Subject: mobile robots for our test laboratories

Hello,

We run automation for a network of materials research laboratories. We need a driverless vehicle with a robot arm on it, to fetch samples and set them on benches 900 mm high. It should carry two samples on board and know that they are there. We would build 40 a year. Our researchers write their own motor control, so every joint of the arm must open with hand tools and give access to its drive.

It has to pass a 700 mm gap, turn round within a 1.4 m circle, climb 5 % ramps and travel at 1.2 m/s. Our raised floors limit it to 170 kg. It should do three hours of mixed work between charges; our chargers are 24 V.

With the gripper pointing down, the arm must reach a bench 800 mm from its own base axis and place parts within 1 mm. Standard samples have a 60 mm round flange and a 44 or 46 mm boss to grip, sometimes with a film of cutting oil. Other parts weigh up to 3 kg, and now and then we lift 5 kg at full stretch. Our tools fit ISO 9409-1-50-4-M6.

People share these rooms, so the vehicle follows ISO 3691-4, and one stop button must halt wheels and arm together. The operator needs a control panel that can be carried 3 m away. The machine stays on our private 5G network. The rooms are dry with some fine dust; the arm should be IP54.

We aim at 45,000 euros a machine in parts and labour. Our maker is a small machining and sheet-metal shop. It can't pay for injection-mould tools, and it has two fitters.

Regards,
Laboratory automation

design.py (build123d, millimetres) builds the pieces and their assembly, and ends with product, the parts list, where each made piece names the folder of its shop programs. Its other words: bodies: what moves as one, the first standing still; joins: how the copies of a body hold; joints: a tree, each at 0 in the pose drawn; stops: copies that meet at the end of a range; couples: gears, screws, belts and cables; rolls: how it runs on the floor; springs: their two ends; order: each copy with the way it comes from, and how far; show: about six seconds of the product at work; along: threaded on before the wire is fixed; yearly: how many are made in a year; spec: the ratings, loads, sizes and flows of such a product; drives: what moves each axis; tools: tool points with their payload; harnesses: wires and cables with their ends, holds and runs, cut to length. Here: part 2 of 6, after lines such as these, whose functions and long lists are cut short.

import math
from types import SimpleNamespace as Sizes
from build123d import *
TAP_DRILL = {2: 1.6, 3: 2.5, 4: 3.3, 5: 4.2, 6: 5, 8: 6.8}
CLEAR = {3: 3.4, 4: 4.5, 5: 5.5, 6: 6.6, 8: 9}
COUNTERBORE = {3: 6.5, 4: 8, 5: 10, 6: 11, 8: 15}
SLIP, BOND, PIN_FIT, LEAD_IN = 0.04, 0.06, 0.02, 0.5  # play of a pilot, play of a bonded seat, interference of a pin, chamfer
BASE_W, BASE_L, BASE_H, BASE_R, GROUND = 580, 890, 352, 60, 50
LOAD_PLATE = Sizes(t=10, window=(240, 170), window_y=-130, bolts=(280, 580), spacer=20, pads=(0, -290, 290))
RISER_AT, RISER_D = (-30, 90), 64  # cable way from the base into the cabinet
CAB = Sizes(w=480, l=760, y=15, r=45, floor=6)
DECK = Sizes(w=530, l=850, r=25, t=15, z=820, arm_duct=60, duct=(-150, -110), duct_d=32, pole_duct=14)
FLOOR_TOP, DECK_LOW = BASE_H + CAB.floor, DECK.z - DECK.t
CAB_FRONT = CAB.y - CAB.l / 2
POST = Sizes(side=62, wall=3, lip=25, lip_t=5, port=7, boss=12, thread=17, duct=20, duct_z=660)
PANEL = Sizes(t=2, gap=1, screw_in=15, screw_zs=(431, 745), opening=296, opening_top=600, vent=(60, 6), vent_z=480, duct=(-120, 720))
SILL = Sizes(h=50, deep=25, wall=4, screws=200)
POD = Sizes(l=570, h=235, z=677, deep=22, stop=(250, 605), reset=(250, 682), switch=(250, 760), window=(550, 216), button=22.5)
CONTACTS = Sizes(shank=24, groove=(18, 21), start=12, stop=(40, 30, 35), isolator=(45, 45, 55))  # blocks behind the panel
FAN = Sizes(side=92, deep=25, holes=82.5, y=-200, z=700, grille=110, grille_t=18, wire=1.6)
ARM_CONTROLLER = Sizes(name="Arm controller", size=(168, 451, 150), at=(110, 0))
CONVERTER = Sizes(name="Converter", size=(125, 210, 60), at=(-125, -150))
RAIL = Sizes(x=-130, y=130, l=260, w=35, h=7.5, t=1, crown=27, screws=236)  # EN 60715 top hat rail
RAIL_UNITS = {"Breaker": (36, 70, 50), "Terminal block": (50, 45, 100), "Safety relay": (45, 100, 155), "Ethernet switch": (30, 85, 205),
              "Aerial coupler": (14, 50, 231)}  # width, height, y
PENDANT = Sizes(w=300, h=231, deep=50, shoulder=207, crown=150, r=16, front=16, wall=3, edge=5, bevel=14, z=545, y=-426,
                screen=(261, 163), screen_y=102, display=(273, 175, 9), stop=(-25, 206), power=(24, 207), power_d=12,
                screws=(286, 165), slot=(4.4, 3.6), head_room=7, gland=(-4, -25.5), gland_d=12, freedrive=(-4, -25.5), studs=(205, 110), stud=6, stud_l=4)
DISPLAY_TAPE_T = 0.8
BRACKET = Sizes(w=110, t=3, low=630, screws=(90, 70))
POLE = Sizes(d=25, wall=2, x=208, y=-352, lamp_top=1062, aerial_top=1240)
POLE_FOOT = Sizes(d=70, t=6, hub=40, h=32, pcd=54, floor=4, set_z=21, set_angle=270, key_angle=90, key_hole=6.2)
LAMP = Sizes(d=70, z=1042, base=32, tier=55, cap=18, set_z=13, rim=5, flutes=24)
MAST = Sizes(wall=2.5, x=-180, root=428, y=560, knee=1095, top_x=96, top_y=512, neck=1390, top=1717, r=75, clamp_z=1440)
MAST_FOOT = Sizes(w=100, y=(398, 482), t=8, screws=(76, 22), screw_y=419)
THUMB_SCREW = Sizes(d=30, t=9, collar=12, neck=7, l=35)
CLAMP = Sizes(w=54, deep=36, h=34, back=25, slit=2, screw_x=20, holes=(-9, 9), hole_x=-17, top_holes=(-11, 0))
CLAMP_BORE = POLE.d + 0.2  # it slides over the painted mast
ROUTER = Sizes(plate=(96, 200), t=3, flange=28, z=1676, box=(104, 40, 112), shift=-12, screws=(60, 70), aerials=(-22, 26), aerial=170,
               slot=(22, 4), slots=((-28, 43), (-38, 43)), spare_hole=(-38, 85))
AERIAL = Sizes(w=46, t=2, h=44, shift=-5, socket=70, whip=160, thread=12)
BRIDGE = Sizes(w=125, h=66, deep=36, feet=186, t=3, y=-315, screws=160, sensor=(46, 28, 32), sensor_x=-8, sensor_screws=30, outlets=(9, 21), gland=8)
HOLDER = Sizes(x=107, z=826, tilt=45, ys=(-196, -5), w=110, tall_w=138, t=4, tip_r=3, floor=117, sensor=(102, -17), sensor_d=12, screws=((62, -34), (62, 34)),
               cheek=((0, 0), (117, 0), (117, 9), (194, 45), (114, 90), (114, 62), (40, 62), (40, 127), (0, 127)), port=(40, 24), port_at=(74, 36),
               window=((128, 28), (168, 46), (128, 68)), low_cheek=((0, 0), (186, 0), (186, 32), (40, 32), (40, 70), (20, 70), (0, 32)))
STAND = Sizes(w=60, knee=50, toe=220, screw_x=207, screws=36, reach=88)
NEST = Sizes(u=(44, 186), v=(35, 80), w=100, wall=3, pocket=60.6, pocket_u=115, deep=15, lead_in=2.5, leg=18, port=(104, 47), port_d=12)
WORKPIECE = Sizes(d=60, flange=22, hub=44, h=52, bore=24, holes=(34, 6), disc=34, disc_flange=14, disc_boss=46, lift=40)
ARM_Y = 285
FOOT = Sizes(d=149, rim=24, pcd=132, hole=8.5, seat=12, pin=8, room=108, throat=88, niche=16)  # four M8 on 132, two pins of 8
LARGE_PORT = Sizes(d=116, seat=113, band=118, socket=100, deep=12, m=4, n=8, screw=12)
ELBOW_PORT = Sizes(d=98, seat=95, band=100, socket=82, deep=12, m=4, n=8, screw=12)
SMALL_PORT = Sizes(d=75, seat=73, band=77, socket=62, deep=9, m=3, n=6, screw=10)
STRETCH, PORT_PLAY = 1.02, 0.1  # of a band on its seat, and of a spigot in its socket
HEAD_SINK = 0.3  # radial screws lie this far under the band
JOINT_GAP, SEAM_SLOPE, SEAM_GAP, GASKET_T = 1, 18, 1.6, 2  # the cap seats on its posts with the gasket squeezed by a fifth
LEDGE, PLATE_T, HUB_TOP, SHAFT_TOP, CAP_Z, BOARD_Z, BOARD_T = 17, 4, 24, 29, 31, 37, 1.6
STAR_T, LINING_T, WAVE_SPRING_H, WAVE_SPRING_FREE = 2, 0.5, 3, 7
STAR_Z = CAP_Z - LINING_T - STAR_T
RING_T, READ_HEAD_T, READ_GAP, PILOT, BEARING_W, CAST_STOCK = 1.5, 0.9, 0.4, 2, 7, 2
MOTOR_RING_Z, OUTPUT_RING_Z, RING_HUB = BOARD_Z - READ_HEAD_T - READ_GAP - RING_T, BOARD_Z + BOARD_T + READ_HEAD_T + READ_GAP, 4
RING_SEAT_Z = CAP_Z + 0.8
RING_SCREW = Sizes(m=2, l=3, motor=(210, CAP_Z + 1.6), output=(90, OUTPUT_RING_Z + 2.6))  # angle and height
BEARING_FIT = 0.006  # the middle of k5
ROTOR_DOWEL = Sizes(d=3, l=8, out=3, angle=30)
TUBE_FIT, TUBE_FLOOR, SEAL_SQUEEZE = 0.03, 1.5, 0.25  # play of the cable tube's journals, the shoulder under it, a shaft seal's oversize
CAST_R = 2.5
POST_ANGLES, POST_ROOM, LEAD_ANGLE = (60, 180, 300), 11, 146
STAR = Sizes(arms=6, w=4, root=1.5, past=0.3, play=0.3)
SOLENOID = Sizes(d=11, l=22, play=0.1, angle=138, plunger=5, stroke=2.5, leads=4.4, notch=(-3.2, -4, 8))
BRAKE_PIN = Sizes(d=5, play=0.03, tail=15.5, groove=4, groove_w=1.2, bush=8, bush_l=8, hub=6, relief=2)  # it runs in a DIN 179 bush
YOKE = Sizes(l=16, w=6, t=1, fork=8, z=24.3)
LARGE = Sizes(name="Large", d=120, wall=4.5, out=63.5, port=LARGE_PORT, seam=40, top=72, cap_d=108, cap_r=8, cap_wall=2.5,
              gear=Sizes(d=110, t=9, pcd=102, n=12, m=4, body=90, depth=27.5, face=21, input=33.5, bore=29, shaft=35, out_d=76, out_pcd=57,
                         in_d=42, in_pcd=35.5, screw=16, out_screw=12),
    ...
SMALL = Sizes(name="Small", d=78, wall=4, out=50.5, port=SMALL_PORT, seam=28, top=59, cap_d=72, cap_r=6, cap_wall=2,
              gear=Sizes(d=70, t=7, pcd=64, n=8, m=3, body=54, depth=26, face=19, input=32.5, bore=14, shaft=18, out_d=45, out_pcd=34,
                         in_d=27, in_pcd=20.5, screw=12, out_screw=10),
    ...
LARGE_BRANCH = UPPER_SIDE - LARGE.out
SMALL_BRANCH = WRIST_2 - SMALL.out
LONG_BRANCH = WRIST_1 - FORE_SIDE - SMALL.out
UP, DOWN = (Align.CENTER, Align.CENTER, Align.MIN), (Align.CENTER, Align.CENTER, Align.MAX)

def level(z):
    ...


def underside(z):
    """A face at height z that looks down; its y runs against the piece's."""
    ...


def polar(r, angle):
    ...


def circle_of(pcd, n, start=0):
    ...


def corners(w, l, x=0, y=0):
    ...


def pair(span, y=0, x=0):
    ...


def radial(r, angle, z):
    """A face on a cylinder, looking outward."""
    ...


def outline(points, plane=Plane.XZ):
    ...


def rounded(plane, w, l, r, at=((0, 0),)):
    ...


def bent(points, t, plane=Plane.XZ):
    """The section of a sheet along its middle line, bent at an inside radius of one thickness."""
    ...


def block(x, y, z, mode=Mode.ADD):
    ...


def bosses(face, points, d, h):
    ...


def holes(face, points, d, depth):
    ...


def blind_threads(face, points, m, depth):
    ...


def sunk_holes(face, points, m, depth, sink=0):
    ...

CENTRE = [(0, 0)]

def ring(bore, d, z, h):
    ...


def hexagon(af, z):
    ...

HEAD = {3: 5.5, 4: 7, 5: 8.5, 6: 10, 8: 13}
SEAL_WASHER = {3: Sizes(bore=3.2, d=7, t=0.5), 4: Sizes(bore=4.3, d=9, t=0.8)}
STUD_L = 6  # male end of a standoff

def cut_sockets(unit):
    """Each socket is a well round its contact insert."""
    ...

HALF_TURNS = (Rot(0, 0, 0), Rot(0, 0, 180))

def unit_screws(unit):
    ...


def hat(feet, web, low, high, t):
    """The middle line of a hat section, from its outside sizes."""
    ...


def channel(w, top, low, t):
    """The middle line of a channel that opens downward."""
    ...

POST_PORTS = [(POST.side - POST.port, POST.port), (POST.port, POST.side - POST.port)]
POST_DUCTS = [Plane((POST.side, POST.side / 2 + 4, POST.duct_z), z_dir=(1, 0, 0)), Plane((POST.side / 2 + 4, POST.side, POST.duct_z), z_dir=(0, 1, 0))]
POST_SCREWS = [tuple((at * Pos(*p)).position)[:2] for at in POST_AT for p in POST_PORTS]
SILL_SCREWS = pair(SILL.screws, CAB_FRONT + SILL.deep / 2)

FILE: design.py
RAIL_SCREWS = [(RAIL.x, RAIL.y + side * RAIL.screws / 2) for side in (-1, 1)]
PENDANT_WALL = Plane((0, CAB_FRONT, 0), (1, 0, 0), (0, -1, 0))
FAR_WALL = Plane((0, CAB_FRONT + CAB.l, 0), (-1, 0, 0), (0, 1, 0))
LEFT_WALL = Plane((-CAB.w / 2, CAB.y, 0), (0, -1, 0), (-1, 0, 0))
RIGHT_WALL = Plane((CAB.w / 2, CAB.y, 0), (0, 1, 0), (1, 0, 0))
POLE_POINTS = [(-POLE.x, POLE.y), (POLE.x, POLE.y)]
MAST_SCREWS = corners(*MAST_FOOT.screws, MAST.x, MAST_FOOT.screw_y)
STAND_AT = [Pos(0, y) * turn for turn in HALF_TURNS for y in HOLDER.ys]
STAND_SCREWS = [(STAND.screw_x, side * STAND.screws / 2) for side in (-1, 1)]


def flipped(points):
    return [(x, -y) for x, y in points]


def make_cabinet_floor():
    top = level(CAB.floor)
    with BuildPart() as floor:
        extrude(rounded(Plane.XY, CAB.w, CAB.l, CAB.r, [(0, CAB.y)]), CAB.floor)
        holes(top, [RISER_AT], RISER_D, CAB.floor)
        holes(top, corners(*LOAD_PLATE.bolts), CLEAR[8], CAB.floor)
        holes(top, [*unit_screws(ARM_CONTROLLER), *unit_screws(CONVERTER), *RAIL_SCREWS], 4, CAB.floor)
        sunk_holes(underside(0), flipped(POST_SCREWS), 6, CAB.floor)
        sunk_holes(underside(0), flipped(SILL_SCREWS), 4, CAB.floor)
    return floor.part


def post_section():
    p = POST
    with BuildSketch() as section:
        Rectangle(p.side, p.side, align=Align.MIN)
        fillet(section.vertices().sort_by_distance((0, 0, 0))[0], CAB.r)
        offset(amount=-p.wall, mode=Mode.SUBTRACT)
        with Locations(*POST_PORTS):
            RectangleRounded(p.boss, p.boss, 3)
            Circle(TAP_DRILL[6] / 2, mode=Mode.SUBTRACT)
        with Locations((p.side, PANEL.t)):
            Rectangle(p.lip, p.lip_t, align=Align.MIN)
        with Locations((PANEL.t, p.side)):
            Rectangle(p.lip_t, p.lip, align=Align.MIN)
    return section.sketch


def make_corner_post():
    p, section = POST, post_section()
    with BuildPart() as post:
        extrude(level(FLOOR_TOP) * section, DECK_LOW - FLOOR_TOP)
        holes(level(DECK_LOW), POST_PORTS, 6, p.thread)
        holes(level(FLOOR_TOP + p.thread), POST_PORTS, 6, p.thread)
        lip_screws = [(p.side + PANEL.screw_in, z) for z in PANEL.screw_zs]
        holes(Plane.XZ.offset(-PANEL.t), lip_screws, 5, p.lip_t)
        holes(Plane.YZ.offset(PANEL.t + p.lip_t), lip_screws, 5, p.lip_t)
        for face in POST_DUCTS:
            holes(face, CENTRE, p.duct, p.wall)  # ways for the leads from the poles
    return post.part


def make_sill():
    s = SILL
    with BuildPart() as sill:
        with BuildSketch(Plane.YZ):
            Rectangle(s.deep, s.h)
            Rectangle(s.deep - 2 * s.wall, s.h - 2 * s.wall, mode=Mode.SUBTRACT)
        extrude(amount=PANEL.opening / 2 - PANEL.gap, both=True)
        holes(underside(-s.h / 2), pair(s.screws), 4, s.wall)
    return sill.part


def panel_screws(side):
    return [p for z in PANEL.screw_zs for p in pair(side - 2 * POST.side - 2 * PANEL.screw_in, z)]


def panel_blank(side):
    """A wall between two posts: its outside is z = 0, and y is the height above the floor."""
    with BuildSketch() as blank:
        with Locations((0, (FLOOR_TOP + DECK_LOW) / 2)):
            RectangleRounded(side - 2 * POST.side - 2 * PANEL.gap, DECK_LOW - FLOOR_TOP - 2 * PANEL.gap, 2)
        with Locations(*panel_screws(side)):
            Circle(CLEAR[5] / 2, mode=Mode.SUBTRACT)
    return blank.sketch


BRACKET_TOP = PENDANT.z + PENDANT.studs[0] + 4
BRACKET_SCREWS = corners(*BRACKET.screws, 0, (BRACKET.low + BRACKET_TOP) / 2)
BRACKET_DEEP = CAB_FRONT - PENDANT.y - PENDANT.deep
FAN_AT = (FAN.y - CAB.y, FAN.z)


def make_pendant_panel():
    with BuildPart() as panel:
        extrude(panel_blank(CAB.w), -PANEL.t)
        extrude(rounded(Plane.XY, PANEL.opening, 2 * (PANEL.opening_top - BASE_H), 10, [(0, BASE_H)]), -PANEL.t, mode=Mode.SUBTRACT)
        holes(Plane.XY, BRACKET_SCREWS, CLEAR[4], PANEL.t)
    return panel.part


def make_far_panel():
    with BuildPart() as panel:
        extrude(panel_blank(CAB.w), -PANEL.t)
        with BuildSketch():
            with Locations((0, PANEL.vent_z)):
                with GridLocations(PANEL.vent[0] + 12, 2.5 * PANEL.vent[1], 3, 6):
                    SlotOverall(*PANEL.vent)
        extrude(amount=-PANEL.t, mode=Mode.SUBTRACT)
        holes(Plane.XY, [(-PANEL.duct[0], PANEL.duct[1])], POST.duct, PANEL.t)
    return panel.part


def make_left_panel():
    with BuildPart() as panel:
        extrude(panel_blank(CAB.l), -PANEL.t)
        extrude(rounded(Plane.XY, *POD.window, 10, [(0, POD.z)]), -PANEL.t, mode=Mode.SUBTRACT)
    return panel.part


def make_right_panel():
    with BuildPart() as panel:
        extrude(panel_blank(CAB.l), -PANEL.t)
        holes(Plane.XY, [FAN_AT], FAN.side - 4, PANEL.t)
        holes(Plane.XY, corners(FAN.holes, FAN.holes, *FAN_AT), CLEAR[4], PANEL.t)
    return panel.part


def make_switch_pod():
    """A shallow pan with open corners, welded on the left wall; it carries the stop and reset buttons and the isolator."""
    p, t = POD, PANEL.t
    with BuildPart() as pod:
        extrude(bent(channel(p.l, p.deep, 0, t), t), p.h / 2 - 2.5 * t, both=True)
        extrude(bent(channel(p.h, p.deep, 0, t), t, Plane.YZ), p.l / 2 - 2.5 * t, both=True)
        holes(level(p.deep), [(-y, z - p.z) for y, z in (p.stop, p.switch)], p.button, t)
        holes(level(p.deep), [(-p.reset[0], p.reset[1] - p.z)], PENDANT.power_d + 0.3, t)
    return pod.part


def shank_groove():
    near, far = CONTACTS.groove
    return outline([(10.4, -near - 1), (11.2, -near), (11.2, -far), (10.4, -far)])


def make_switch_body(collar, depth=CONTACTS.shank):
    """An operator for a 22 mm hole: its collar lies on the panel at z = 0, and a contact block clips into the groove of its shank."""
    with BuildPart() as body:
        Cone(collar / 2, collar / 2 - 4, 7, align=UP)
        Cylinder(11, depth, align=DOWN)
        holes(level(7), CENTRE, 14.1, 12)
        revolve(shank_groove(), Axis.Z, mode=Mode.SUBTRACT)
    return body.part


def make_contact_block(w, h, deep):
    with BuildPart() as contacts:
        extrude(rounded(level(-CONTACTS.start), w, h, 4), -deep)
        holes(Plane.XY, CENTRE, 22.2, CONTACTS.shank)
        revolve(shank_groove(), Axis.Z)
    return contacts.part


def make_stop_mushroom(d):
    with BuildPart() as head:
        bosses(level(12), CENTRE, d, d / 2)
        fillet(head.edges().sort_by(Axis.Z)[-1], d / 6)
        bosses(level(-1), CENTRE, 14, 13)
    return head.part


def make_isolator_knob():
    with BuildPart() as knob:
        extrude(rounded(level(12), 12, 44, 5), 24)
        bosses(level(7.2), CENTRE, 36, 6)
        bosses(level(-4.8), CENTRE, 14, 13)
    return knob.part


def make_ring_nut(thread):
    with BuildPart() as nut:
        extrude(hexagon(thread + 5, 0), -4)
        Hole(thread / 2)
    return nut.part


def make_fan():
    f = FAN
    with BuildPart() as fan:
        with BuildSketch():
            RectangleRounded(f.side, f.side, 5)
            Circle(f.side / 2 - 2, mode=Mode.SUBTRACT)
            Circle(f.side / 5)
            with PolarLocations(f.side / 4, 7):
                Rectangle(f.side / 2 - 2, 5)
        extrude(amount=-f.deep)
        holes(Plane.XY, corners(f.holes, f.holes), CLEAR[4], f.deep)
    return fan.part


def make_fan_grille():
    f = FAN
    with BuildPart() as grille:
        extrude(rounded(Plane.XY, f.grille, f.grille, 8), f.grille_t)
        with BuildSketch():
            with GridLocations(0, 10, 1, 7):
                Rectangle(f.side - 6, 6)
        extrude(amount=f.grille_t, mode=Mode.SUBTRACT)
        holes(level(f.grille_t), corners(f.holes, f.holes), CLEAR[4], f.grille_t)
        holes(level(f.grille_t), corners(f.holes, f.holes), COUNTERBORE[4], f.grille_t - 6)
    return grille.part


def make_fan_guard():
    f, screws = FAN, corners(FAN.holes, FAN.holes)
    with BuildPart() as guard:
        with BuildSketch():
            for r in range(f.side // 2 - 2, 6, -7):
                Circle(r)
                Circle(r - f.wire, mode=Mode.SUBTRACT)
            with PolarLocations(0, 2, 45, 180):
                Rectangle(math.sqrt(2) * f.holes, 2 * f.wire)
            with Locations(*screws):
                Circle(4.5)
        extrude(amount=f.wire)
        holes(level(f.wire), screws, CLEAR[4], f.wire)
    return guard.part


def make_mounting_rail():
    r = RAIL
    half = [(r.crown / 2, 0), (r.crown / 2, r.h - r.t), (r.w / 2, r.h - r.t), (r.w / 2, r.h), (r.crown / 2 - r.t, r.h), (r.crown / 2 - r.t, r.t)]
    with BuildPart() as rail:
        extrude(outline([*half, *[(-x, z) for x, z in half[::-1]]]), r.l / 2, both=True)
        holes(level(r.t), circle_of(r.screws, 2, 90), CLEAR[4], r.t)
    return rail.part


def make_rail_unit(name):
    (w, h, _), r = RAIL_UNITS[name], RAIL
    with BuildPart() as unit:
        block((-45, 45), (-w / 2, w / 2), (3, r.h + h))
        chamfer(unit.faces().sort_by(Axis.Z)[-1].edges().filter_by(Axis.Y), 3)
        block((-r.w / 2, r.w / 2), (-w, w), (r.h - r.t, r.h), Mode.SUBTRACT)
        block((1.5 - r.w / 2, r.w / 2 - 1.5), (-w, w), (0, r.h), Mode.SUBTRACT)
        cut_sockets(name)
    return unit.part


def make_deck():
    d, top = DECK, level(DECK.t)
    with BuildPart() as deck:
        extrude(rounded(Plane.XY, d.w, d.l, d.r, [(0, CAB.y)]), d.t)
        sunk_holes(top, POST_SCREWS, 6, d.t)
        arm = Plane((0, ARM_Y, d.t))
        holes(arm, CENTRE, d.arm_duct, d.t)
        holes(arm, circle_of(FOOT.pcd, 4), 8, d.t)
        holes(arm, circle_of(FOOT.pcd, 2, 45), FOOT.pin - PIN_FIT, d.t)
        holes(top, [d.duct], d.duct_d, d.t)
        holes(top, POLE_POINTS, d.pole_duct, d.t)
        holes(top, [(x + u, y + v) for x, y in POLE_POINTS for u, v in circle_of(POLE_FOOT.pcd, 4, 45)], 5, d.t)
        holes(top, MAST_SCREWS, 6, d.t)
        holes(top, [*pair(BRIDGE.screws, BRIDGE.y), *(tuple((at * Pos(*p)).position)[:2] for at in STAND_AT for p in STAND_SCREWS)], 5, d.t)
    return deck.part


# ================================================================ pendant: its face is z = 0, its lower edge y = 0
PENDANT_SCREWS = corners(*PENDANT.screws, 0, PENDANT.screen_y)
GLAND_FACE = Plane((PENDANT.gland[0], 0, PENDANT.gland[1]), (1, 0, 0), (0, -1, 0))
FREEDRIVE_FACE = Plane((PENDANT.freedrive[0], PENDANT.h, PENDANT.freedrive[1]), (1, 0, 0), (0, 1, 0))


def pendant_outline(z, inset=0):
    p = PENDANT
    with BuildSketch(level(z)) as shape:
        Polygon((-p.w / 2, 0), (p.w / 2, 0), (p.w / 2, p.shoulder), (p.crown / 2, p.h), (-p.crown / 2, p.h), (-p.w / 2, p.shoulder), align=None)
        fillet(shape.vertices().group_by(Axis.Y)[-1], p.w / 2)
        fillet([v for v in shape.vertices() if abs(v.X) > p.w / 2 - 1], p.r + 2)
        if inset:
            offset(amount=-inset)
    return shape.sketch


def make_pendant_front():
    p = PENDANT
    with BuildPart() as shell:
        extrude(pendant_outline(0), -p.front)
        fillet(shell.faces().sort_by(Axis.Z)[-1].edges(), p.edge)
        extrude(pendant_outline(-p.wall, p.wall), -p.front, mode=Mode.SUBTRACT)
        bosses(level(-p.front), PENDANT_SCREWS, 10, p.front - p.wall)
        holes(level(8 - p.front), PENDANT_SCREWS, 4, 8)
        extrude(rounded(Plane.XY, *p.screen, 2, [(0, p.screen_y)]), -p.wall, mode=Mode.SUBTRACT)
        holes(Plane.XY, [p.stop], POD.button, p.wall)
        holes(Plane.XY, [p.power], p.power_d + 0.3, p.wall)
    return shell.part


def pendant_tub(inset):
    p = PENDANT
    with BuildPart() as tub:
        extrude(pendant_outline(-p.front, inset), p.front - p.deep + inset)
        chamfer(tub.faces().sort_by(Axis.Z)[0].edges(), p.bevel - 0.6 * inset)
    return tub.part


def make_pendant_back():
    """Its screws pass slots that point at the middle: the shells stay centred on each other however each has shrunk"""
    p, skin, room = PENDANT, pendant_tub(0), pendant_tub(PENDANT.wall)
    with BuildPart() as shell:
        add(skin)
        add(room, mode=Mode.SUBTRACT)
        bosses(level(-p.front - 18), PENDANT_SCREWS, 11, 18)
        holes(level(-p.front - 5), PENDANT_SCREWS, p.head_room, p.deep)
        with BuildSketch(level(-p.front)):
            for x, y in PENDANT_SCREWS:
                with Locations((x, y)):
                    SlotOverall(*p.slot, rotation=math.degrees(math.atan2(y - p.screen_y, x)))
        extrude(amount=-p.deep, mode=Mode.SUBTRACT)
        bosses(level(-p.deep), [(0, y) for y in p.studs], 14, 13)
        holes(level(11 - p.deep), [(0, y) for y in p.studs], 6, 11)
        holes(GLAND_FACE, CENTRE, p.gland_d + 0.3, p.wall)
        holes(FREEDRIVE_FACE, CENTRE, p.power_d + 0.3, p.wall)
    return shell.part


def make_touch_display():
    w, h, t = PENDANT.display
    with BuildPart() as display:
        Box(w, h, t, align=DOWN)
        extrude(rounded(Plane.XY, PENDANT.screen[0] - 1, PENDANT.screen[1] - 1, 2), PENDANT.wall - 1)
        block((-60, 60), (-30, 40), (-t - 18, -t))
        cut_sockets("Touch display")
    return display.part


def make_display_tape():
    """Four butted strips hold the display behind the bezel, and let the nylon shell grow against it."""
    p = PENDANT
    with BuildPart() as tape:
        with BuildSketch():
            Rectangle(*p.display[:2])
            Rectangle(*p.screen, mode=Mode.SUBTRACT)
        extrude(amount=DISPLAY_TAPE_T)
    return tape.part


def make_power_button():
    with BuildPart() as button:
        Cylinder(PENDANT.power_d / 2 + 2.5, 2, align=UP)
        chamfer(button.edges().sort_by(Axis.Z)[-1], 1)
        Cylinder(PENDANT.power_d / 2, 16, align=DOWN)
    return button.part


def make_cable_sleeve():
    """A gland whose cap nut clamps the cable and runs out into a bend protector."""
    r, thread = PENDANT.gland_d / 2, PENDANT.wall + 6
    with BuildPart() as sleeve:
        revolve(outline([(0, -thread), (r, -thread), (r, 0), (r + 1, 0), (r + 1, 12), (4.8, 30), (0, 30)]), Axis.Z)
        extrude(hexagon(15, 0), 3)
        extrude(hexagon(15, 5), 6)
        Hole(3.5)
    return sleeve.part


def make_pendant_bracket():
    """The pendant's two studs drop into an open slot and a keyhole."""
    b, (upper, lower) = BRACKET, [PENDANT.z + y for y in PENDANT.studs]
    slot = PENDANT.stud + 0.3
    with BuildPart() as bracket:
        extrude(rounded(level(BRACKET_DEEP), b.w, BRACKET_TOP - b.low, 5, [(0, (BRACKET_TOP + b.low) / 2)]), -b.t)
        with BuildSketch(level(BRACKET_DEEP)):
            with Locations((0, upper + 6.15), (0, lower + 6.15)):
                SlotCenterToCenter(12, slot, rotation=90)
            with Locations((0, lower + 12)):
                Circle(6)
        extrude(amount=-b.t, mode=Mode.SUBTRACT)
        sunk_holes(level(BRACKET_DEEP), BRACKET_SCREWS, 4, b.t)
    return bracket.part


def make_spacer_sleeve():
    return ring(CLEAR[4], 10, 0, BRACKET_DEEP - BRACKET.t)


# ================================================================ poles, lamp, aerials
POLE_LOW = DECK.z + POLE_FOOT.floor
MAST_LOW = DECK_LOW - MAST_FOOT.t - POLE.d / 2
MAST_PATH = [(MAST.x, MAST.root, MAST_LOW), (MAST.x, MAST.y, MAST_LOW), (MAST.x, MAST.y, MAST.knee), (MAST.top_x, MAST.top_y, MAST.neck), (MAST.top_x, MAST.top_y, MAST.top)]


def make_pole_foot():
    f, bore = POLE_FOOT, POLE.d / 2 + 0.05
    with BuildPart() as foot:
        revolve(outline([(DECK.pole_duct / 2 + 2, 0), (f.d / 2, 0), (f.d / 2, f.t - 1), (f.d / 2 - 1, f.t), (f.hub / 2 + 2, f.t), (f.hub / 2, f.t + 2), (f.hub / 2, f.h - 1),
                         (f.hub / 2 - 1, f.h), (bore + LEAD_IN, f.h), (bore, f.h - LEAD_IN), (bore, f.floor), (DECK.pole_duct / 2 + 2, f.floor)]), Axis.Z)
        holes(level(f.t), circle_of(f.pcd, 4, 45), CLEAR[5], f.t)
        for angle in (f.set_angle, f.key_angle):
            holes(radial(f.hub / 2, angle, f.set_z), CENTRE, 6, f.hub / 2)
    return foot.part


# One screw of each foot clamps the tube; the other enters a hole in its wall and keys it, as the lamp's screw does
POLE_KEY = radial(POLE.d / 2, POLE_FOOT.key_angle, POLE_FOOT.set_z - POLE_FOOT.floor)
LAMP_KEY = radial(POLE.d / 2, 90, LAMP.z + LAMP.set_z - POLE_LOW)


def make_pole(top, *keys):
    tube = ring(POLE.d - 2 * POLE.wall, POLE.d, 0, top - POLE_LOW)
    with BuildPart() as pole:
        add(tube)
        for face in keys:
            holes(face, CENTRE, POLE_FOOT.key_hole, POLE.d / 2)
    return pole.part


def make_lamp_pole():
    return make_pole(POLE.lamp_top, POLE_KEY, LAMP_KEY)


def make_aerial_pole():
    return make_pole(POLE.aerial_top, POLE_KEY)


def make_mast():
    """It comes out from under the deck and rises a hand's gap (100 mm, ISO 13854) outside the circle that the shoulder sweeps, no further out than the router;
    the scanners' fields start from there. Like the poles, it is a keep-out zone in the arm's safety controller, for elbow and tool in every pose."""
    with BuildPart() as mast:
        with BuildLine():
            FilletPolyline(*[Vector(p) - Vector(MAST_PATH[0]) for p in MAST_PATH], radius=MAST.r)
        with BuildSketch(Plane.XZ):
            Circle(POLE.d / 2)
            Circle(POLE.d / 2 - MAST.wall, mode=Mode.SUBTRACT)
        sweep()
    return mast.part


def make_mast_foot():
    """The mast is welded under it along both sides, and it is screwed under the deck."""
    f = MAST_FOOT
    with BuildPart() as foot:
        extrude(rounded(Plane.XY, f.w, f.y[1] - f.y[0], 12, [(MAST.x, sum(f.y) / 2)]), f.t)
        holes(level(f.t), MAST_SCREWS, CLEAR[6], f.t)
    return foot.part


def make_tube_bush(flange=POLE.d, hole=POLE.d - 2 * MAST.wall, length=8):
    r, bore, rib = flange / 2, hole / 2, 0.3
    with BuildPart() as bush:
        revolve(outline([(bore - 1.5, -length), (bore - LEAD_IN, -length), (bore + rib, 1 - length), (bore + rib, 0), (r, 0), (r, 2), (bore - 0.5, 2), (bore - 1.5, 1)]), Axis.Z)
    return bush.part


CLAMP_FRONT, CLAMP_BACK = Plane.XZ.offset(CLAMP.deep / 2), Plane((0, CLAMP.deep / 2, 0), (-1, 0, 0), (0, 1, 0))


def make_tube_clamp():
    """A slit block that one screw draws shut; two threads in its back and two in its top carry what it holds."""
    c = CLAMP
    with BuildPart() as clamp:
        extrude(rounded(level(-c.h / 2), c.w, c.deep, 4, [(c.w / 2 - c.back, 0)]), c.h)
        Hole(CLAMP_BORE / 2)
        block((0, c.w), (-c.slit / 2, c.slit / 2), (-c.h, c.h), Mode.SUBTRACT)
        holes(CLAMP_FRONT, [(c.screw_x, 0)], CLEAR[5], c.deep / 2)
        holes(CLAMP_BACK, [(-c.screw_x, 0)], 5, c.deep / 2)
        blind_threads(CLAMP_BACK, [(-c.hole_x, z) for z in c.holes], 4, 8)
        blind_threads(level(c.h / 2), [(c.hole_x, y) for y in c.top_holes], 4, 8)
    return clamp.part


def make_thumb_screw():
    t = THUMB_SCREW
    with BuildPart() as screw:
        with BuildSketch(level(t.neck)):
            Circle(t.d / 2)
            with PolarLocations(t.d / 2 + 2, 8):
                Circle(4, mode=Mode.SUBTRACT)
        extrude(amount=t.t)
        Cylinder(t.collar / 2, t.neck, align=UP)
        Cylinder(2.5, t.l, align=DOWN)
    return screw.part


LAMP_SCREW = radial(LAMP.d / 2, 90, LAMP.set_z)


def lamp_bayonet(z, mode=Mode.ADD):
    r = LAMP.d / 2 - 6
    revolve(outline([(0, z), (r, z), (r, z - 3), (r + 2, z - 3), (r + 2, z - 6), (0, z - 6)]), Axis.Z, mode=mode)


def make_lamp_base():
    with BuildPart() as base:
        Cylinder(LAMP.d / 2, LAMP.base, align=UP)
        fillet(base.edges().sort_by(Axis.Z)[0], 10)
        holes(underside(0), CENTRE, POLE.d, POLE.lamp_top - LAMP.z)
        holes(LAMP_SCREW, CENTRE, 6, LAMP.d / 2)
        lamp_bayonet(LAMP.base, Mode.SUBTRACT)
    return base.part


def make_lamp_tier():
    with BuildPart() as tier:
        Cylinder(LAMP.d / 2, LAMP.tier, align=UP)
        chamfer(tier.edges().filter_by(GeomType.CIRCLE), 1.5)
        holes(level(LAMP.tier - LAMP.rim), circle_of(LAMP.d + 8.5, LAMP.flutes, 180 / LAMP.flutes), 10, LAMP.tier - 2 * LAMP.rim)
        lamp_bayonet(0)
        lamp_bayonet(LAMP.tier, Mode.SUBTRACT)
    return tier.part


def make_lamp_lid():
    with BuildPart() as lid:
        Cylinder(LAMP.d / 2, LAMP.cap, align=UP)
        fillet(lid.edges().sort_by(Axis.Z)[-1], 4)
        lamp_bayonet(0)
    return lid.part


AERIAL_SCREWS = [(x, -CLAMP.hole_x) for x in CLAMP.top_holes]  # the aerial's clamp is turned with its screw to the left


def make_aerial_bracket():
    """A channel on top of the clamp, whose cheeks guard the aerial's foot."""
    a = AERIAL
    x, z = (a.w - a.t) / 2, a.t / 2
    with BuildPart() as bracket:
        extrude(bent([(a.shift - x, a.h), (a.shift - x, z), (a.shift + x, z), (a.shift + x, a.h)], a.t), CLAMP.back, both=True)
        holes(level(a.t), CENTRE, a.thread + 0.3, a.t)
        holes(level(a.t), AERIAL_SCREWS, CLEAR[4], a.t)
    return bracket.part


def make_aerial_socket():
    with BuildPart() as socket:
        extrude(hexagon(19, 0), 8)
        Cylinder(8, AERIAL.socket, align=UP)
        bosses(level(AERIAL.socket - 30), CENTRE, 21, 18)
        Cylinder(AERIAL.thread / 2, AERIAL.t + 6, align=DOWN)
    return socket.part


def make_whip(length, d):
    with BuildPart() as whip:
        revolve(outline([(0, 0), (d / 2, 0), (d / 2, 14), (d / 3, 16), (d / 3, 24), (d / 2, 26), (d / 2, length / 3), (d / 3, length / 2), (d / 4, length - 2), (d / 6, length), (0, length)]), Axis.Z)
    return whip.part


ROUTER_SCREWS = corners(*ROUTER.screws, 0, ROUTER.plate[1] - ROUTER.box[2] / 2)
ROUTER_CLAMP_Z = MAST.top - CLAMP.h / 2


def make_router_plate():
    (w, h), half = ROUTER.plate, ROUTER.t / 2
    with BuildPart() as plate:
        extrude(bent([(h, half), (half, half), (half, ROUTER.flange)], ROUTER.t, Plane.YZ), w / 2, both=True)
        fillet(plate.edges().filter_by(Axis.Z).group_by(Axis.Y)[-1], 4)
        with BuildSketch():
            with Locations(*ROUTER.slots):
                SlotOverall(*ROUTER.slot, rotation=90)
        extrude(amount=ROUTER.t, mode=Mode.SUBTRACT)
        holes(level(ROUTER.t), [ROUTER.spare_hole], CLEAR[5], ROUTER.t)
        sunk_holes(underside(0), flipped(ROUTER_SCREWS), 3, ROUTER.t)
        holes(level(ROUTER.t), [(-CLAMP.hole_x, ROUTER_CLAMP_Z - ROUTER.z + z) for z in CLAMP.holes], CLEAR[4], ROUTER.t)
    return plate.part


def make_router():
    w, deep, h = ROUTER.box
    with BuildPart() as router:
        extrude(rounded(Plane.XY, w, h, 4, [(-ROUTER.shift, ROUTER.plate[1] - h / 2)]), deep)
        holes(level(7), ROUTER_SCREWS, 3, 7)
    return router.part


# ================================================================ fixtures on the deck
HOLDER_TILT = Pos(HOLDER.x, 0, HOLDER.z) * Rot(0, -HOLDER.tilt, 0)


def make_bridge():
    b = BRIDGE
    with BuildPart() as bridge:
        extrude(bent(hat(b.feet, b.w, 0, b.h, b.t), b.t), b.deep / 2, both=True)
        holes(level(b.t), pair(b.screws), CLEAR[5], b.t)
        holes(level(b.h), pair(b.sensor_screws, 0, b.sensor_x), CLEAR[4], b.t)
    return bridge.part


def make_bridge_sensor():
    with BuildPart() as sensor:
        Box(*BRIDGE.sensor, align=UP)
        fillet(sensor.edges().filter_by(Axis.Y), 5)
        holes(underside(0), pair(BRIDGE.sensor_screws), 4, 8)
        holes(level(BRIDGE.sensor[2]), CENTRE, 18, 1)
        bosses(Plane.XZ.offset(BRIDGE.sensor[1] / 2), [(8, z) for z in BRIDGE.outlets], 6, 1)  # a lamp for each output
        bosses(Plane.YZ.offset(-BRIDGE.sensor[0] / 2 - BRIDGE.gland), [(0, z) for z in BRIDGE.outlets], 8, BRIDGE.gland)
    return sensor.part


def make_holder(w=HOLDER.tall_w, cheek=HOLDER.cheek, window=HOLDER.window):
    """A channel whose two cheeks are notched for a box; x runs up its slope."""
    h = HOLDER
    y, high = (w - h.t) / 2, max(v for _, v in cheek)
    with BuildSketch(Plane.XZ) as side:
        add(outline(cheek, Plane.XY))
        fillet([v for v in side.vertices() if v.Y > 3 * h.t], h.tip_r)
    with BuildPart() as holder:
        extrude(bent([(-y, high), (-y, h.t / 2), (y, h.t / 2), (y, high)], h.t, Plane.YZ), 2 * h.floor, dir=(1, 0, 0))
        extrude(side.sketch, h.w, both=True, mode=Mode.INTERSECT)
        if window:
            extrude(outline(window), h.w, both=True, mode=Mode.SUBTRACT)
            extrude(rounded(Plane.XZ, *h.port, h.tip_r, [h.port_at]), h.w, both=True, mode=Mode.SUBTRACT)
        holes(level(h.t), h.screws, 4, h.t)
        holes(level(h.t), [h.sensor], h.sensor_d, h.t)
    return holder.part


def make_low_holder():
    return make_holder(HOLDER.w, HOLDER.low_cheek, None)


def make_holder_stand():
    s, t = STAND, HOLDER.t
    knee, end = [(HOLDER_TILT * Pos(u, 0, -t / 2)).position for u in (s.knee, s.reach)]
    with BuildPart() as stand:
        extrude(bent([(s.toe, DECK.z + t / 2), (knee.X, DECK.z + t / 2), (knee.X, knee.Z), (end.X, end.Z)], t), s.w / 2, both=True)
        holes(level(DECK.z + t), STAND_SCREWS, CLEAR[5], t)
    return stand.part


def make_proximity_sensor():
    with BuildPart() as sensor:
        bosses(level(-24), CENTRE, HOLDER.sensor_d, 50)
        extrude(hexagon(17, 0), -4)
    return sensor.part


def make_nest():
    n, length, middle = NEST, NEST.u[1] - NEST.u[0], [(sum(NEST.u) / 2, 0)]
    with BuildPart() as nest:
        extrude(rounded(level(n.v[0]), length, n.w, 6, middle), n.v[1] - n.v[0])
        chamfer(nest.faces().sort_by(Axis.Z)[-1].edges(), 1.5)
        extrude(rounded(level(n.v[0]), length - 2 * n.wall, n.w - 2 * n.wall, 3, middle), n.v[1] - n.v[0] - n.wall, mode=Mode.SUBTRACT)
        bosses(level(n.v[1] - n.deep - n.wall), [(n.pocket_u, 0)], n.pocket + 2 * n.wall + n.lead_in, n.deep)
        bosses(level(HOLDER.t), HOLDER.screws, n.leg, n.v[1] - n.wall - HOLDER.t)
        holes(level(n.v[1]), [(n.pocket_u, 0)], n.pocket, n.deep)
        chamfer(nest.faces().sort_by(Axis.Z)[-1].inner_wires()[0].edges(), n.lead_in)
        holes(level(n.v[1] - n.deep), [HOLDER.sensor], HOLDER.sensor_d, n.wall)  # the sensor sees the workpiece through it
        holes(Plane.XZ.offset(n.w / 2), [n.port], n.port_d, n.wall)
        holes(level(n.v[1]), HOLDER.screws, CLEAR[4], n.v[1])
        holes(level(n.v[1]), HOLDER.screws, n.leg - 2 * n.wall, n.v[1] - HOLDER.t - 8)
    return nest.part


def make_workpiece_hub():
    w = WORKPIECE
    with BuildPart() as hub:
        revolve(outline([(w.bore / 2, 0), (w.d / 2 - 1, 0), (w.d / 2, 1), (w.d / 2, w.flange), (w.hub / 2, w.flange), (w.hub / 2, w.h - 1), (w.hub / 2 - 1, w.h), (w.bore / 2, w.h)]), Axis.Z)
        holes(level(w.h), circle_of(*w.holes), 5, w.h - w.flange)
    return hub.part


def make_workpiece_disc():
    with BuildPart() as disc:
        Cylinder(WORKPIECE.d / 2, WORKPIECE.disc_flange, align=UP)
        Cylinder(WORKPIECE.disc_boss / 2, WORKPIECE.disc, align=UP)
        chamfer(disc.edges().sort_by(Axis.Z)[-1], 1)
    return disc.part


# ================================================================ arm: ports
def port_screws(port, r):
    """The faces of a port's radial screws at radius r; the port's end face is z = 0, and it looks up."""
    return [radial(r, (k + 0.5) * 360 / port.n, -port.deep / 2) for k in range(port.n)]


def cut_port(face, port):
    """Socket with its lead-in, seat of the band, and the ring of countersunk holes."""
    section, axis, r = Plane(face.location * Plane.XZ.location), Axis(face.origin, face.z_dir), port.socket / 2
    revolve(outline([(0, 0), (r + LEAD_IN, 0), (r, -LEAD_IN), (r, -port.deep), (0, -port.deep)], section), axis, mode=Mode.SUBTRACT)
    revolve(outline([(port.seat / 2, 0), (port.band / 2, 0), (port.band / 2, -port.deep), (port.seat / 2, -port.deep)], section), axis, mode=Mode.SUBTRACT)
    for screw in port_screws(port, port.seat / 2):
        sunk_holes(Plane(face.location * screw.location), CENTRE, port.m, (port.seat - port.socket) / 2 + 1, HEAD_SINK)


def spigot_thread(port):
    return port.screw + HEAD_SINK - (port.seat - port.socket) / 2 + 1.2


def branch_face(branch):
    return Plane((branch, 0, 0), (0, 0, 1), (1, 0, 0))


def band_sizes(port):
    """Bore and outside before it is stretched onto its seat."""
    bore = round(2 * port.seat / STRETCH) / 2
    return bore, bore + port.band - port.seat + 1


def make_band(port):
    return ring(*band_sizes(port), -port.deep, port.deep)


def make_large_band():
    return make_band(LARGE_PORT)


def make_elbow_band():
    return make_band(ELBOW_PORT)


def make_small_band():
    return make_band(SMALL_PORT)


# ================================================================ arm: joints
# A joint's axis is z, with the cap above and the output below; its branch points along x.
def seam_face(j, lift=0):
    """The slanted face between housing and cap."""
    c, s = polar(1, SEAM_SLOPE)
    return Plane((0, 0, j.seam), (c, 0, s), (-s, 0, c)).offset(lift)


def gear_seat(j):
    return j.gear.face - j.out


def gear_input(j):
    return gear_seat(j) + j.gear.input


def gear_screws(j):
    return circle_of(j.gear.pcd, j.gear.n, 180 / j.gear.n)


def post_points(j):
    return [polar(j.post_r, a) for a in POST_ANGLES]


def coil_point(j):
    return polar(j.coil_r, SOLENOID.angle)


def brake_angle(j):
    """The brake pin stands a yoke's length from the solenoid."""
    return SOLENOID.angle - math.degrees(math.acos((j.brake_r ** 2 + j.coil_r ** 2 - YOKE.l ** 2) / (2 * j.brake_r * j.coil_r)))


def brake_point(j):
    return polar(j.brake_r, brake_angle(j))


def mouth_d(j):
    """The seal's bore, H8 to ISO 6194."""
    return j.seal_d + 0.02


def gear_room_d(j):
    return j.gear.d + 0.6


def shoulder_d(j):
    return j.motor.d - j.motor.rim


def housing_room(j, branch):
    """The cored hollow: a chamber round the gear, one under the cap, and the cable way that joins them through the branch."""
    inside, web_top = j.d - 2 * j.wall, gear_seat(j) + j.web
    sleeve_low, sleeve_top = j.motor.z - 4, LEDGE + CAST_STOCK
    with BuildPart() as chambers:
        bosses(level(web_top), CENTRE, inside, sleeve_low - web_top)
        bosses(level(sleeve_top), CENTRE, inside, j.top - sleeve_top)
        fillet(chambers.edges().filter_by(GeomType.CIRCLE), CAST_R)
    with BuildPart() as room:
        bosses(Plane.YZ, CENTRE, j.throat, branch)
        split(bisect_by=level(web_top))
        if (neck := branch - j.port.deep - j.wall - j.d / 2) > j.wall:
            bosses(Plane.YZ.offset(j.d / 2), CENTRE, j.port.d - 2 * j.wall, neck)
        holes(level(sleeve_top), CENTRE, j.sleeve, sleeve_top - sleeve_low)
        holes(level(sleeve_top), post_points(j), 4 * j.post_m, sleeve_top - sleeve_low)
        add(chambers.part)
    return room.part


def housing_skin(j, branch):
    """The barrel and its branch, blended where they meet."""
    mouth = JOINT_GAP - j.out
    with BuildPart() as skin:
        bosses(level(mouth).rotated((0, 0, 180)), CENTRE, j.d, j.top - mouth)
        bosses(Plane.YZ, CENTRE, j.port.d, branch)
        fillet(skin.edges().filter_by(GeomType.BSPLINE), CAST_R)
    return skin.part

def make_housing(j, branch):
    mouth, skin, room = JOINT_GAP - j.out, housing_skin(j, branch), housing_room(j, branch)
    with BuildPart() as housing:
        add(skin)
        split(bisect_by=seam_face(j), keep=Keep.BOTTOM)
        add(room, mode=Mode.SUBTRACT)
        seat, gear, stator, ledge = gear_seat(j), (j.gear.body + SLIP) / 2, (j.motor.d + BOND) / 2, j.plate / 2 + 0.5
        revolve(outline([(0, mouth), (mouth_d(j) / 2 + LEAD_IN, mouth), (mouth_d(j) / 2, mouth + LEAD_IN), (mouth_d(j) / 2, mouth + j.seal),
                         (gear_room_d(j) / 2, mouth + j.seal), (gear_room_d(j) / 2, seat),
                         (gear + LEAD_IN, seat), (gear, seat + LEAD_IN), (gear, seat + j.web + 1), (shoulder_d(j) / 2, seat + j.web + 1),
                         (shoulder_d(j) / 2, j.motor.z), (stator, j.motor.z), (stator, LEDGE - LEAD_IN), (stator + LEAD_IN, LEDGE),
                         (ledge, LEDGE), (ledge, SHAFT_TOP), (0, SHAFT_TOP)]), Axis.Z, mode=Mode.SUBTRACT)  # seats of seal, gear, stator and plate
        blind_threads(underside(seat), gear_screws(j), j.gear.m, j.gear.screw - j.gear.t + 1.5)
        blind_threads(level(LEDGE), post_points(j), j.post_m, STUD_L + 1)
        holes(level(SHAFT_TOP), [coil_point(j)], SOLENOID.d, SHAFT_TOP - LEDGE + SOLENOID.l + SOLENOID.play)  # the bearing plate shuts the solenoid in
        holes(level(LEDGE), [brake_point(j)], SOLENOID.d, BRAKE_PIN.relief)
        cut_port(branch_face(branch), j.port)
    return housing.part


def make_large_housing():
    return make_housing(LARGE, LARGE_BRANCH)


def make_small_housing():
    return make_housing(SMALL, SMALL_BRANCH)


def make_long_housing():
    return make_housing(SMALL, LONG_BRANCH)


def seam_oval(j, inset, face):
    r = j.d / 2 - inset
    with BuildSketch(face) as oval:
        Ellipse(r / math.cos(math.radians(SEAM_SLOPE)), r)
    return oval.sketch


def cap_body(j, inset):
    with BuildPart() as body:
        with BuildSketch(level(j.top - inset)) as crown:
            Circle(j.cap_d / 2 - inset)
        loft([seam_oval(j, inset - 0.5, seam_face(j, SEAM_GAP)), crown.sketch], ruled=True)
        fillet(body.faces().sort_by(Axis.Z)[-1].edges(), j.cap_r - inset)
    return body.part


def cap_seat(j):
    return BOARD_Z + BOARD_T + j.post


def make_cap(j):
    skin, hollow = cap_body(j, 0), cap_body(j, j.cap_wall)
    with BuildPart() as room:
        add(hollow)
        holes(level(j.top), post_points(j), COUNTERBORE[j.post_m] + 2 * j.cap_wall + 2, j.top - cap_seat(j))
    with BuildPart() as cap:
        add(skin)
        add(room.part, mode=Mode.SUBTRACT)
        holes(level(j.top), post_points(j), SEAL_WASHER[j.post_m].d + 0.5, j.top - cap_seat(j) - 3)
        holes(level(j.top), post_points(j), CLEAR[j.post_m], j.top - cap_seat(j))
    return cap.part


def make_large_cap():
    return make_cap(LARGE)


def make_small_cap():
    return make_cap(SMALL)


def make_gasket(j):
    with BuildPart() as gasket:
        extrude(seam_oval(j, 0, Plane.XY), GASKET_T)
        extrude(seam_oval(j, j.wall - 0.5, Plane.XY), GASKET_T, mode=Mode.SUBTRACT)
    return gasket.part


def make_large_gasket():
    return make_gasket(LARGE)


def make_small_gasket():
    return make_gasket(SMALL)


def make_reducer_housing(j):
    """Hat-shaped flexspline and the outer ring of the crossed roller bearing."""
    g, seat = j.gear, gear_seat(j)
    nose, back = seat - g.face + PILOT + 1, seat + g.depth
    with BuildPart() as case:
        revolve(outline([(g.shaft / 2 + 0.45, back), (g.body / 2 - 0.8, back), (g.body / 2, back - 0.8), (g.body / 2, seat), (g.d / 2, seat),
                         (g.d / 2, seat - g.t), (g.body / 2, seat - g.t), (g.body / 2, nose), (g.out_d / 2 + 0.45, nose),
                         (g.out_d / 2 + 0.45, seat - 2), (g.shaft / 2 + 0.45, seat - 2)]), Axis.Z)
        holes(level(seat), gear_screws(j), g.m + 0.5, g.t)
    return case.part


def make_reducer_output(j):
    """Rigid ring and inner bearing ring; its face is z = 0."""
    g = j.gear
    with BuildPart() as disc:
        Cylinder(g.out_d / 2, g.face - 2.3, align=UP)
        chamfer(disc.edges().filter_by(GeomType.CIRCLE), LEAD_IN)
        Hole(g.shaft / 2 + 0.45)
        holes(underside(0), circle_of(g.out_pcd, g.n), g.m, 2 * g.m)
    return disc.part


def rotor_dowel(j):
    return [polar(j.gear.in_pcd / 2, ROTOR_DOWEL.angle)]


def make_wave_generator(j):
    g, end = j.gear, gear_input(j)
    with BuildPart() as shaft:
        bosses(level(-j.out - 1), CENTRE, g.shaft, end + j.out + 1)
        bosses(underside(end), CENTRE, g.in_d, g.input - g.depth - 0.4)
        Hole(g.bore / 2)
        holes(level(end), circle_of(g.in_pcd, 6), 3, 5.5)
        holes(level(end), rotor_dowel(j), ROTOR_DOWEL.d + SLIP, ROTOR_DOWEL.out + 1)
    return shaft.part


def tube_bore(j):
    return j.tube_stock[0] - 2 * j.tube_stock[1]


def make_output_flange(j):
    """The spigot that enters the next member, with a skirt on which the seal runs; the gear's face is z = 0."""
    g, p = j.gear, j.port
    r, skirt, tube = (p.socket - PORT_PLAY) / 2, JOINT_GAP + j.seal + 0.5, (j.tube + TUBE_FIT) / 2
    duct, floor = tube_bore(j) / 2, TUBE_FLOOR - p.deep
    with BuildPart() as flange:
        revolve(outline([(duct + 1, -p.deep), (r - LEAD_IN, -p.deep), (r, LEAD_IN - p.deep), (r, skirt - LEAD_IN), (r - LEAD_IN, skirt),
                         (g.body / 2 + 1, skirt), (g.body / 2 + 1, PILOT), ((g.out_d + SLIP) / 2, PILOT), ((g.out_d + SLIP) / 2, 0),
                         (g.shaft / 2 + 1, 0), (g.shaft / 2 + 1, -1.5), (tube, -1.5), (tube, floor), (duct, floor), (duct, 1 - p.deep)]), Axis.Z)
        holes(underside(-p.deep), circle_of(g.out_pcd, g.n), CLEAR[g.m], p.deep)
        holes(underside(-p.deep), circle_of(g.out_pcd, g.n), COUNTERBORE[g.m], p.deep - g.out_screw / 2)
        for face in port_screws(p, p.socket / 2):
            blind_threads(face, CENTRE, p.m, spigot_thread(p))
    return flange.part


def make_large_output_flange():
    return make_output_flange(LARGE)


def make_small_output_flange():
    return make_output_flange(SMALL)


def make_joint_seal(j):
    """At its free size; it is pressed in down to the shoulder."""
    r, rim, z = (j.port.socket - PORT_PLAY) / 2, (j.seal_d + SEAL_SQUEEZE) / 2, JOINT_GAP - j.out
    with BuildPart() as seal:
        revolve(outline([(r + 1, z), (rim, z), (rim, z + j.seal), (r + 1, z + j.seal), (r, z + j.seal - 1), (r, z + j.seal - 2)]), Axis.Z)
    return seal.part


def tube_steps(j):
    """From the gear's face: the cable tube's lower end, the ends of its two journals, and its top."""
    return TUBE_FLOOR - j.port.deep, -1, j.out + MOTOR_RING_Z, j.out + OUTPUT_RING_Z + RING_HUB


def make_cable_tube(j):
    """It stands on the shoulder in the output flange, runs in the board's bush, and carries the output encoder's ring. Its bore is coated with PTFE."""
    (low, seat, neck, top), bore, r, body = tube_steps(j), tube_bore(j) / 2, j.tube / 2, j.tube_stock[0] / 2
    with BuildPart() as tube:
        revolve(outline([(bore + LEAD_IN, low), (r, low), (r, seat), (body, seat + 1), (body, neck - 1), (r, neck), (r, top), (bore + LEAD_IN, top),
                         (bore, top - LEAD_IN), (bore, low + LEAD_IN)]), Axis.Z)
    return tube.part


def make_large_cable_tube():
    return make_cable_tube(LARGE)


def make_small_cable_tube():
    return make_cable_tube(SMALL)


def make_stator(j):
    m = j.motor
    with BuildPart() as stator:
        bosses(level(m.z - m.turns), CENTRE, m.d - 2 * m.rim, m.stack + 2 * m.turns)
        Hole(m.gap_d / 2)
        fillet(stator.edges().filter_by(GeomType.CIRCLE), 0.8)
        revolve(outline([(m.gap_d / 2, m.z), (m.d / 2, m.z), (m.d / 2, m.z + m.stack), (m.gap_d / 2, m.z + m.stack)]), Axis.Z)
    return stator.part


def make_magnet_rotor(j):
    return ring(j.motor.bore, j.motor.gap_d - 2 * j.motor.air, j.motor.z, j.motor.stack)


def make_rotor_shaft(j):
    """A cone leads the magnets onto their seat, and leaves a shoulder that touches the bearing's inner ring only. The journal is ground to k5."""
    g, m, end, pin = j.gear, j.motor, gear_input(j), ROTOR_DOWEL
    seat, collar, journal, pilot = (m.bore - BOND) / 2, m.bore / 2 + 2.5, (j.bearing[0] + BEARING_FIT) / 2, (g.in_d + SLIP) / 2
    shoulder = j.bearing[0] / 2 + 1.25
    with BuildPart() as shaft:
        revolve(outline([(g.bore / 2, end), (pilot, end), (pilot, end - PILOT), (collar, end - PILOT), (collar, m.z), (seat, m.z), (seat, m.z + m.stack + 2),
                         (shoulder, LEDGE - 2), (shoulder, LEDGE - 1), (journal, LEDGE - 1), (journal, SHAFT_TOP - 0.3), (journal - 0.3, SHAFT_TOP), (g.bore / 2, SHAFT_TOP)]), Axis.Z)
        holes(level(SHAFT_TOP), circle_of(g.in_pcd, 3), 3.2, SHAFT_TOP - end)
        blind_threads(level(SHAFT_TOP), circle_of(g.in_pcd, 3, 60), 3, 7)
        holes(underside(end), flipped(rotor_dowel(j)), pin.d - PIN_FIT, pin.l - pin.out)
        holes(underside(end), flipped(rotor_dowel(j)), pin.d - 0.2, pin.l - pin.out + 0.5)
    return shaft.part


def make_large_rotor_shaft():
    return make_rotor_shaft(LARGE)


def make_small_rotor_shaft():
    return make_rotor_shaft(SMALL)


def race_d(j):
    return j.bearing[0] + 3.8


def make_inner_ring(j):
    return ring(j.bearing[0], race_d(j), 0, BEARING_W)


def make_outer_ring(j):
    return ring(race_d(j) + 0.4, j.bearing[1], 0, BEARING_W)


def clutch_d(j):
    """The rotor cap's journal, on which the brake star and its spring lie."""
    return j.bearing[0] + 5


def make_bearing_spacer(j):
    """Through it the wave spring holds the inner ring against the shaft's shoulder."""
    low, top, bore, flange = LEDGE - 1 + BEARING_W, STAR_Z - WAVE_SPRING_H, j.bearing[0] / 2 + 0.05, clutch_d(j) / 2 + 3
    with BuildPart() as spacer:
        revolve(outline([(bore, low), (race_d(j) / 2, low), (race_d(j) / 2, top - 1), (flange, top - 1), (flange, top), (bore, top)]), Axis.Z)
    return spacer.part


def make_large_bearing_spacer():
    return make_bearing_spacer(LARGE)


def make_small_bearing_spacer():
    return make_bearing_spacer(SMALL)


def cable_notch(j, z):
    start, w = j.notch
    return rounded(level(z), j.plate, w, 4, [(start + j.plate / 2, 0)])


def coil_notch(j, z):
    """For the solenoid's plunger and leads."""
    inner, left, right = SOLENOID.notch
    return rounded(level(z).rotated((0, 0, SOLENOID.angle)), 2 * SOLENOID.d, right - left, 3.5, [(j.coil_r + inner + SOLENOID.d, (left + right) / 2)])


def make_bearing_plate(j):
    """Its thick hub carries the rotor's bearing and the brake pin's bush."""
    bore, top, low = (j.bearing[1] + SLIP) / 2, LEDGE + PLATE_T, LEDGE - 1
    pilot, lip, hub = j.motor.d / 2, low + BEARING_W, j.brake_r + BRAKE_PIN.hub
    with BuildPart() as plate:
        revolve(outline([(bore + LEAD_IN, low), (pilot - 0.3, low), (pilot, low + 0.3), (pilot, LEDGE), (j.plate / 2, LEDGE), (j.plate / 2, top), (hub, top),
                         (hub, HUB_TOP), (bore - 1.5, HUB_TOP), (bore - 1.5, lip), (bore, lip), (bore, low + LEAD_IN)]), Axis.Z)
        holes(level(HUB_TOP), post_points(j), POST_ROOM, HUB_TOP - top)
        holes(level(top), post_points(j), CLEAR[j.post_m], top - low)
        holes(level(HUB_TOP), [brake_point(j)], BRAKE_PIN.bush, HUB_TOP - low)
        for notch in (cable_notch, coil_notch):
            extrude(notch(j, low), HUB_TOP - low, mode=Mode.SUBTRACT)
    return plate.part


def make_large_bearing_plate():
    return make_bearing_plate(LARGE)


def make_small_bearing_plate():
    return make_bearing_plate(SMALL)


def make_brake_star(j):
    """The pin rises between two arms when the power is off, and meets an arm's flank squarely. Caught at full speed, an arm gives at 1.5 kN, half of what the pin bears."""
    tip = j.brake_r + STAR.past
    with BuildPart() as star:
        with BuildSketch() as shape:
            Circle(j.lining / 2)
            with PolarLocations(tip, STAR.arms, 180 / STAR.arms):
                Rectangle(tip, STAR.w)
            Circle(tip, mode=Mode.INTERSECT)
            fillet([v for v in shape.vertices() if math.hypot(v.X, v.Y) < tip - 1 and abs(v.Y) > 1], STAR.root)
            Circle((clutch_d(j) + STAR.play) / 2, mode=Mode.SUBTRACT)
        extrude(amount=STAR_T)
    return star.part


def make_brake_lining(j):
    """The wave spring presses the star on it. With friction of 0.3 here and 0.1 on the spring, a large joint holds 250 N m and a small one 37:
    1.8 times their greatest load, and under their gears' momentary peak."""
    return ring(clutch_d(j) + STAR.play, j.lining, CAP_Z - LINING_T, LINING_T)


def make_wave_spring(j):
    return ring(clutch_d(j) + 0.5, clutch_d(j) + 6, STAR_Z - WAVE_SPRING_H, WAVE_SPRING_H)


def screw_room_d(j):
    return j.gear.in_pcd + HEAD[3] + 0.8


def make_rotor_cap(j):
    """Its skirt is piloted on the shaft and centres the star and the spring before the screws load them; a set screw in its flange holds the encoder ring's hub."""
    g, low, top = j.gear, STAR_Z - WAVE_SPRING_H + 0.5, MOTOR_RING_Z - 0.1
    pilot, journal, recess, seat, rim = (j.bearing[0] + SLIP) / 2, clutch_d(j) / 2, screw_room_d(j) / 2, (clutch_d(j) + SLIP) / 2, j.lining / 2
    with BuildPart() as cap:
        revolve(outline([(g.bore / 2, SHAFT_TOP), (pilot, SHAFT_TOP), (pilot, low), (journal - LEAD_IN, low), (journal, low + LEAD_IN), (journal, CAP_Z), (rim, CAP_Z), (rim, top),
                         (seat, top), (seat, RING_SEAT_Z), (recess, RING_SEAT_Z), (recess, CAP_Z), (g.bore / 2, CAP_Z)]), Axis.Z)
        holes(level(CAP_Z), circle_of(g.in_pcd, 6), 3.2, CAP_Z - SHAFT_TOP)
        holes(radial(rim, *RING_SCREW.motor), CENTRE, RING_SCREW.m, rim - recess + 0.5)
    return cap.part


def make_large_rotor_cap():
    return make_rotor_cap(LARGE)


def make_small_rotor_cap():
    return make_rotor_cap(SMALL)


def make_large_brake_star():
    return make_brake_star(LARGE)


def make_small_brake_star():
    return make_brake_star(SMALL)


def make_brake_solenoid():
    """Its upper face is z = 0. The 96 ohm coil gets 48 V for 50 ms: 1040 ampere-turns, 2.1 N across the open gap against the spring's 0.4.
    Then 15 % duty holds it, with 0.5 W. The drive first backs the star off the pin."""
    s = SOLENOID
    with BuildPart() as coil:
        Cylinder((s.d - s.play) / 2, s.l, align=DOWN)
        holes(Plane.XY, CENTRE, s.plunger + s.play, s.l / 2)
        holes(level(1 + s.stroke - s.l / 2), CENTRE, s.plunger + 1 + s.play, 1 + s.stroke)
    return coil.part


def make_brake_plunger():
    s, top = SOLENOID, YOKE.z - LEDGE + SOLENOID.play
    with BuildPart() as plunger:
        bosses(level(-s.l / 2), CENTRE, s.plunger + 1, 1)
        bosses(level(-s.l / 2), CENTRE, s.plunger, s.l / 2 + top)
        holes(level(top), CENTRE, 3, 6)
    return plunger.part


def make_brake_yoke():
    """It is screwed on the plunger, and its fork lies in the pin's groove, so that no blow reaches the solenoid."""
    y = YOKE
    with BuildPart() as yoke:
        with BuildSketch():
            with Locations((y.l / 2, 0)):
                SlotCenterToCenter(y.l, y.w)
            with Locations((y.l, 0)):
                Circle(y.fork / 2)
            with Locations((y.l + y.fork / 2, 0)):
                SlotCenterToCenter(y.fork, BRAKE_PIN.groove + 0.2, mode=Mode.SUBTRACT)
        extrude(amount=y.t)
        holes(level(y.t), CENTRE, 3.2, y.t)
    return yoke.part


def pin_steps():
    """From the brake pin's tail: the two flanks of its groove, and its tip."""
    low = YOKE.z + (YOKE.t - BRAKE_PIN.groove_w) / 2 - BRAKE_PIN.tail
    return low, low + BRAKE_PIN.groove_w, STAR_Z + STAR_T - SOLENOID.stroke - BRAKE_PIN.tail


def make_brake_pin():
    (low, high, tip), r, root = pin_steps(), (BRAKE_PIN.d - BRAKE_PIN.play) / 2, BRAKE_PIN.groove / 2
    with BuildPart() as pin:
        revolve(outline([(0, 0), (r, 0), (r, low), (root, low), (root, high), (r, high), (r, tip - 0.2), (r - 0.2, tip), (0, tip)]), Axis.Z)
    return pin.part


def make_brake_bush():
    return ring(BRAKE_PIN.d, BRAKE_PIN.bush + PIN_FIT, -BRAKE_PIN.bush_l, BRAKE_PIN.bush_l)


def make_motor_encoder_ring(j):
    """The field of its 1.28 mm poles dies away within the board, so each read head sees its own ring only."""
    bore, r, inner, hub, top = j.ring.bore / 2, j.ring.d / 2, screw_room_d(j) / 2, clutch_d(j) / 2, MOTOR_RING_Z + RING_T
    with BuildPart() as disc:
        revolve(outline([(bore, MOTOR_RING_Z), (r, MOTOR_RING_Z), (r, top), (bore, top)]), Axis.Z)
        revolve(outline([(inner, RING_SEAT_Z), (hub, RING_SEAT_Z), (hub, MOTOR_RING_Z), (inner, MOTOR_RING_Z)]), Axis.Z)
    return disc.part
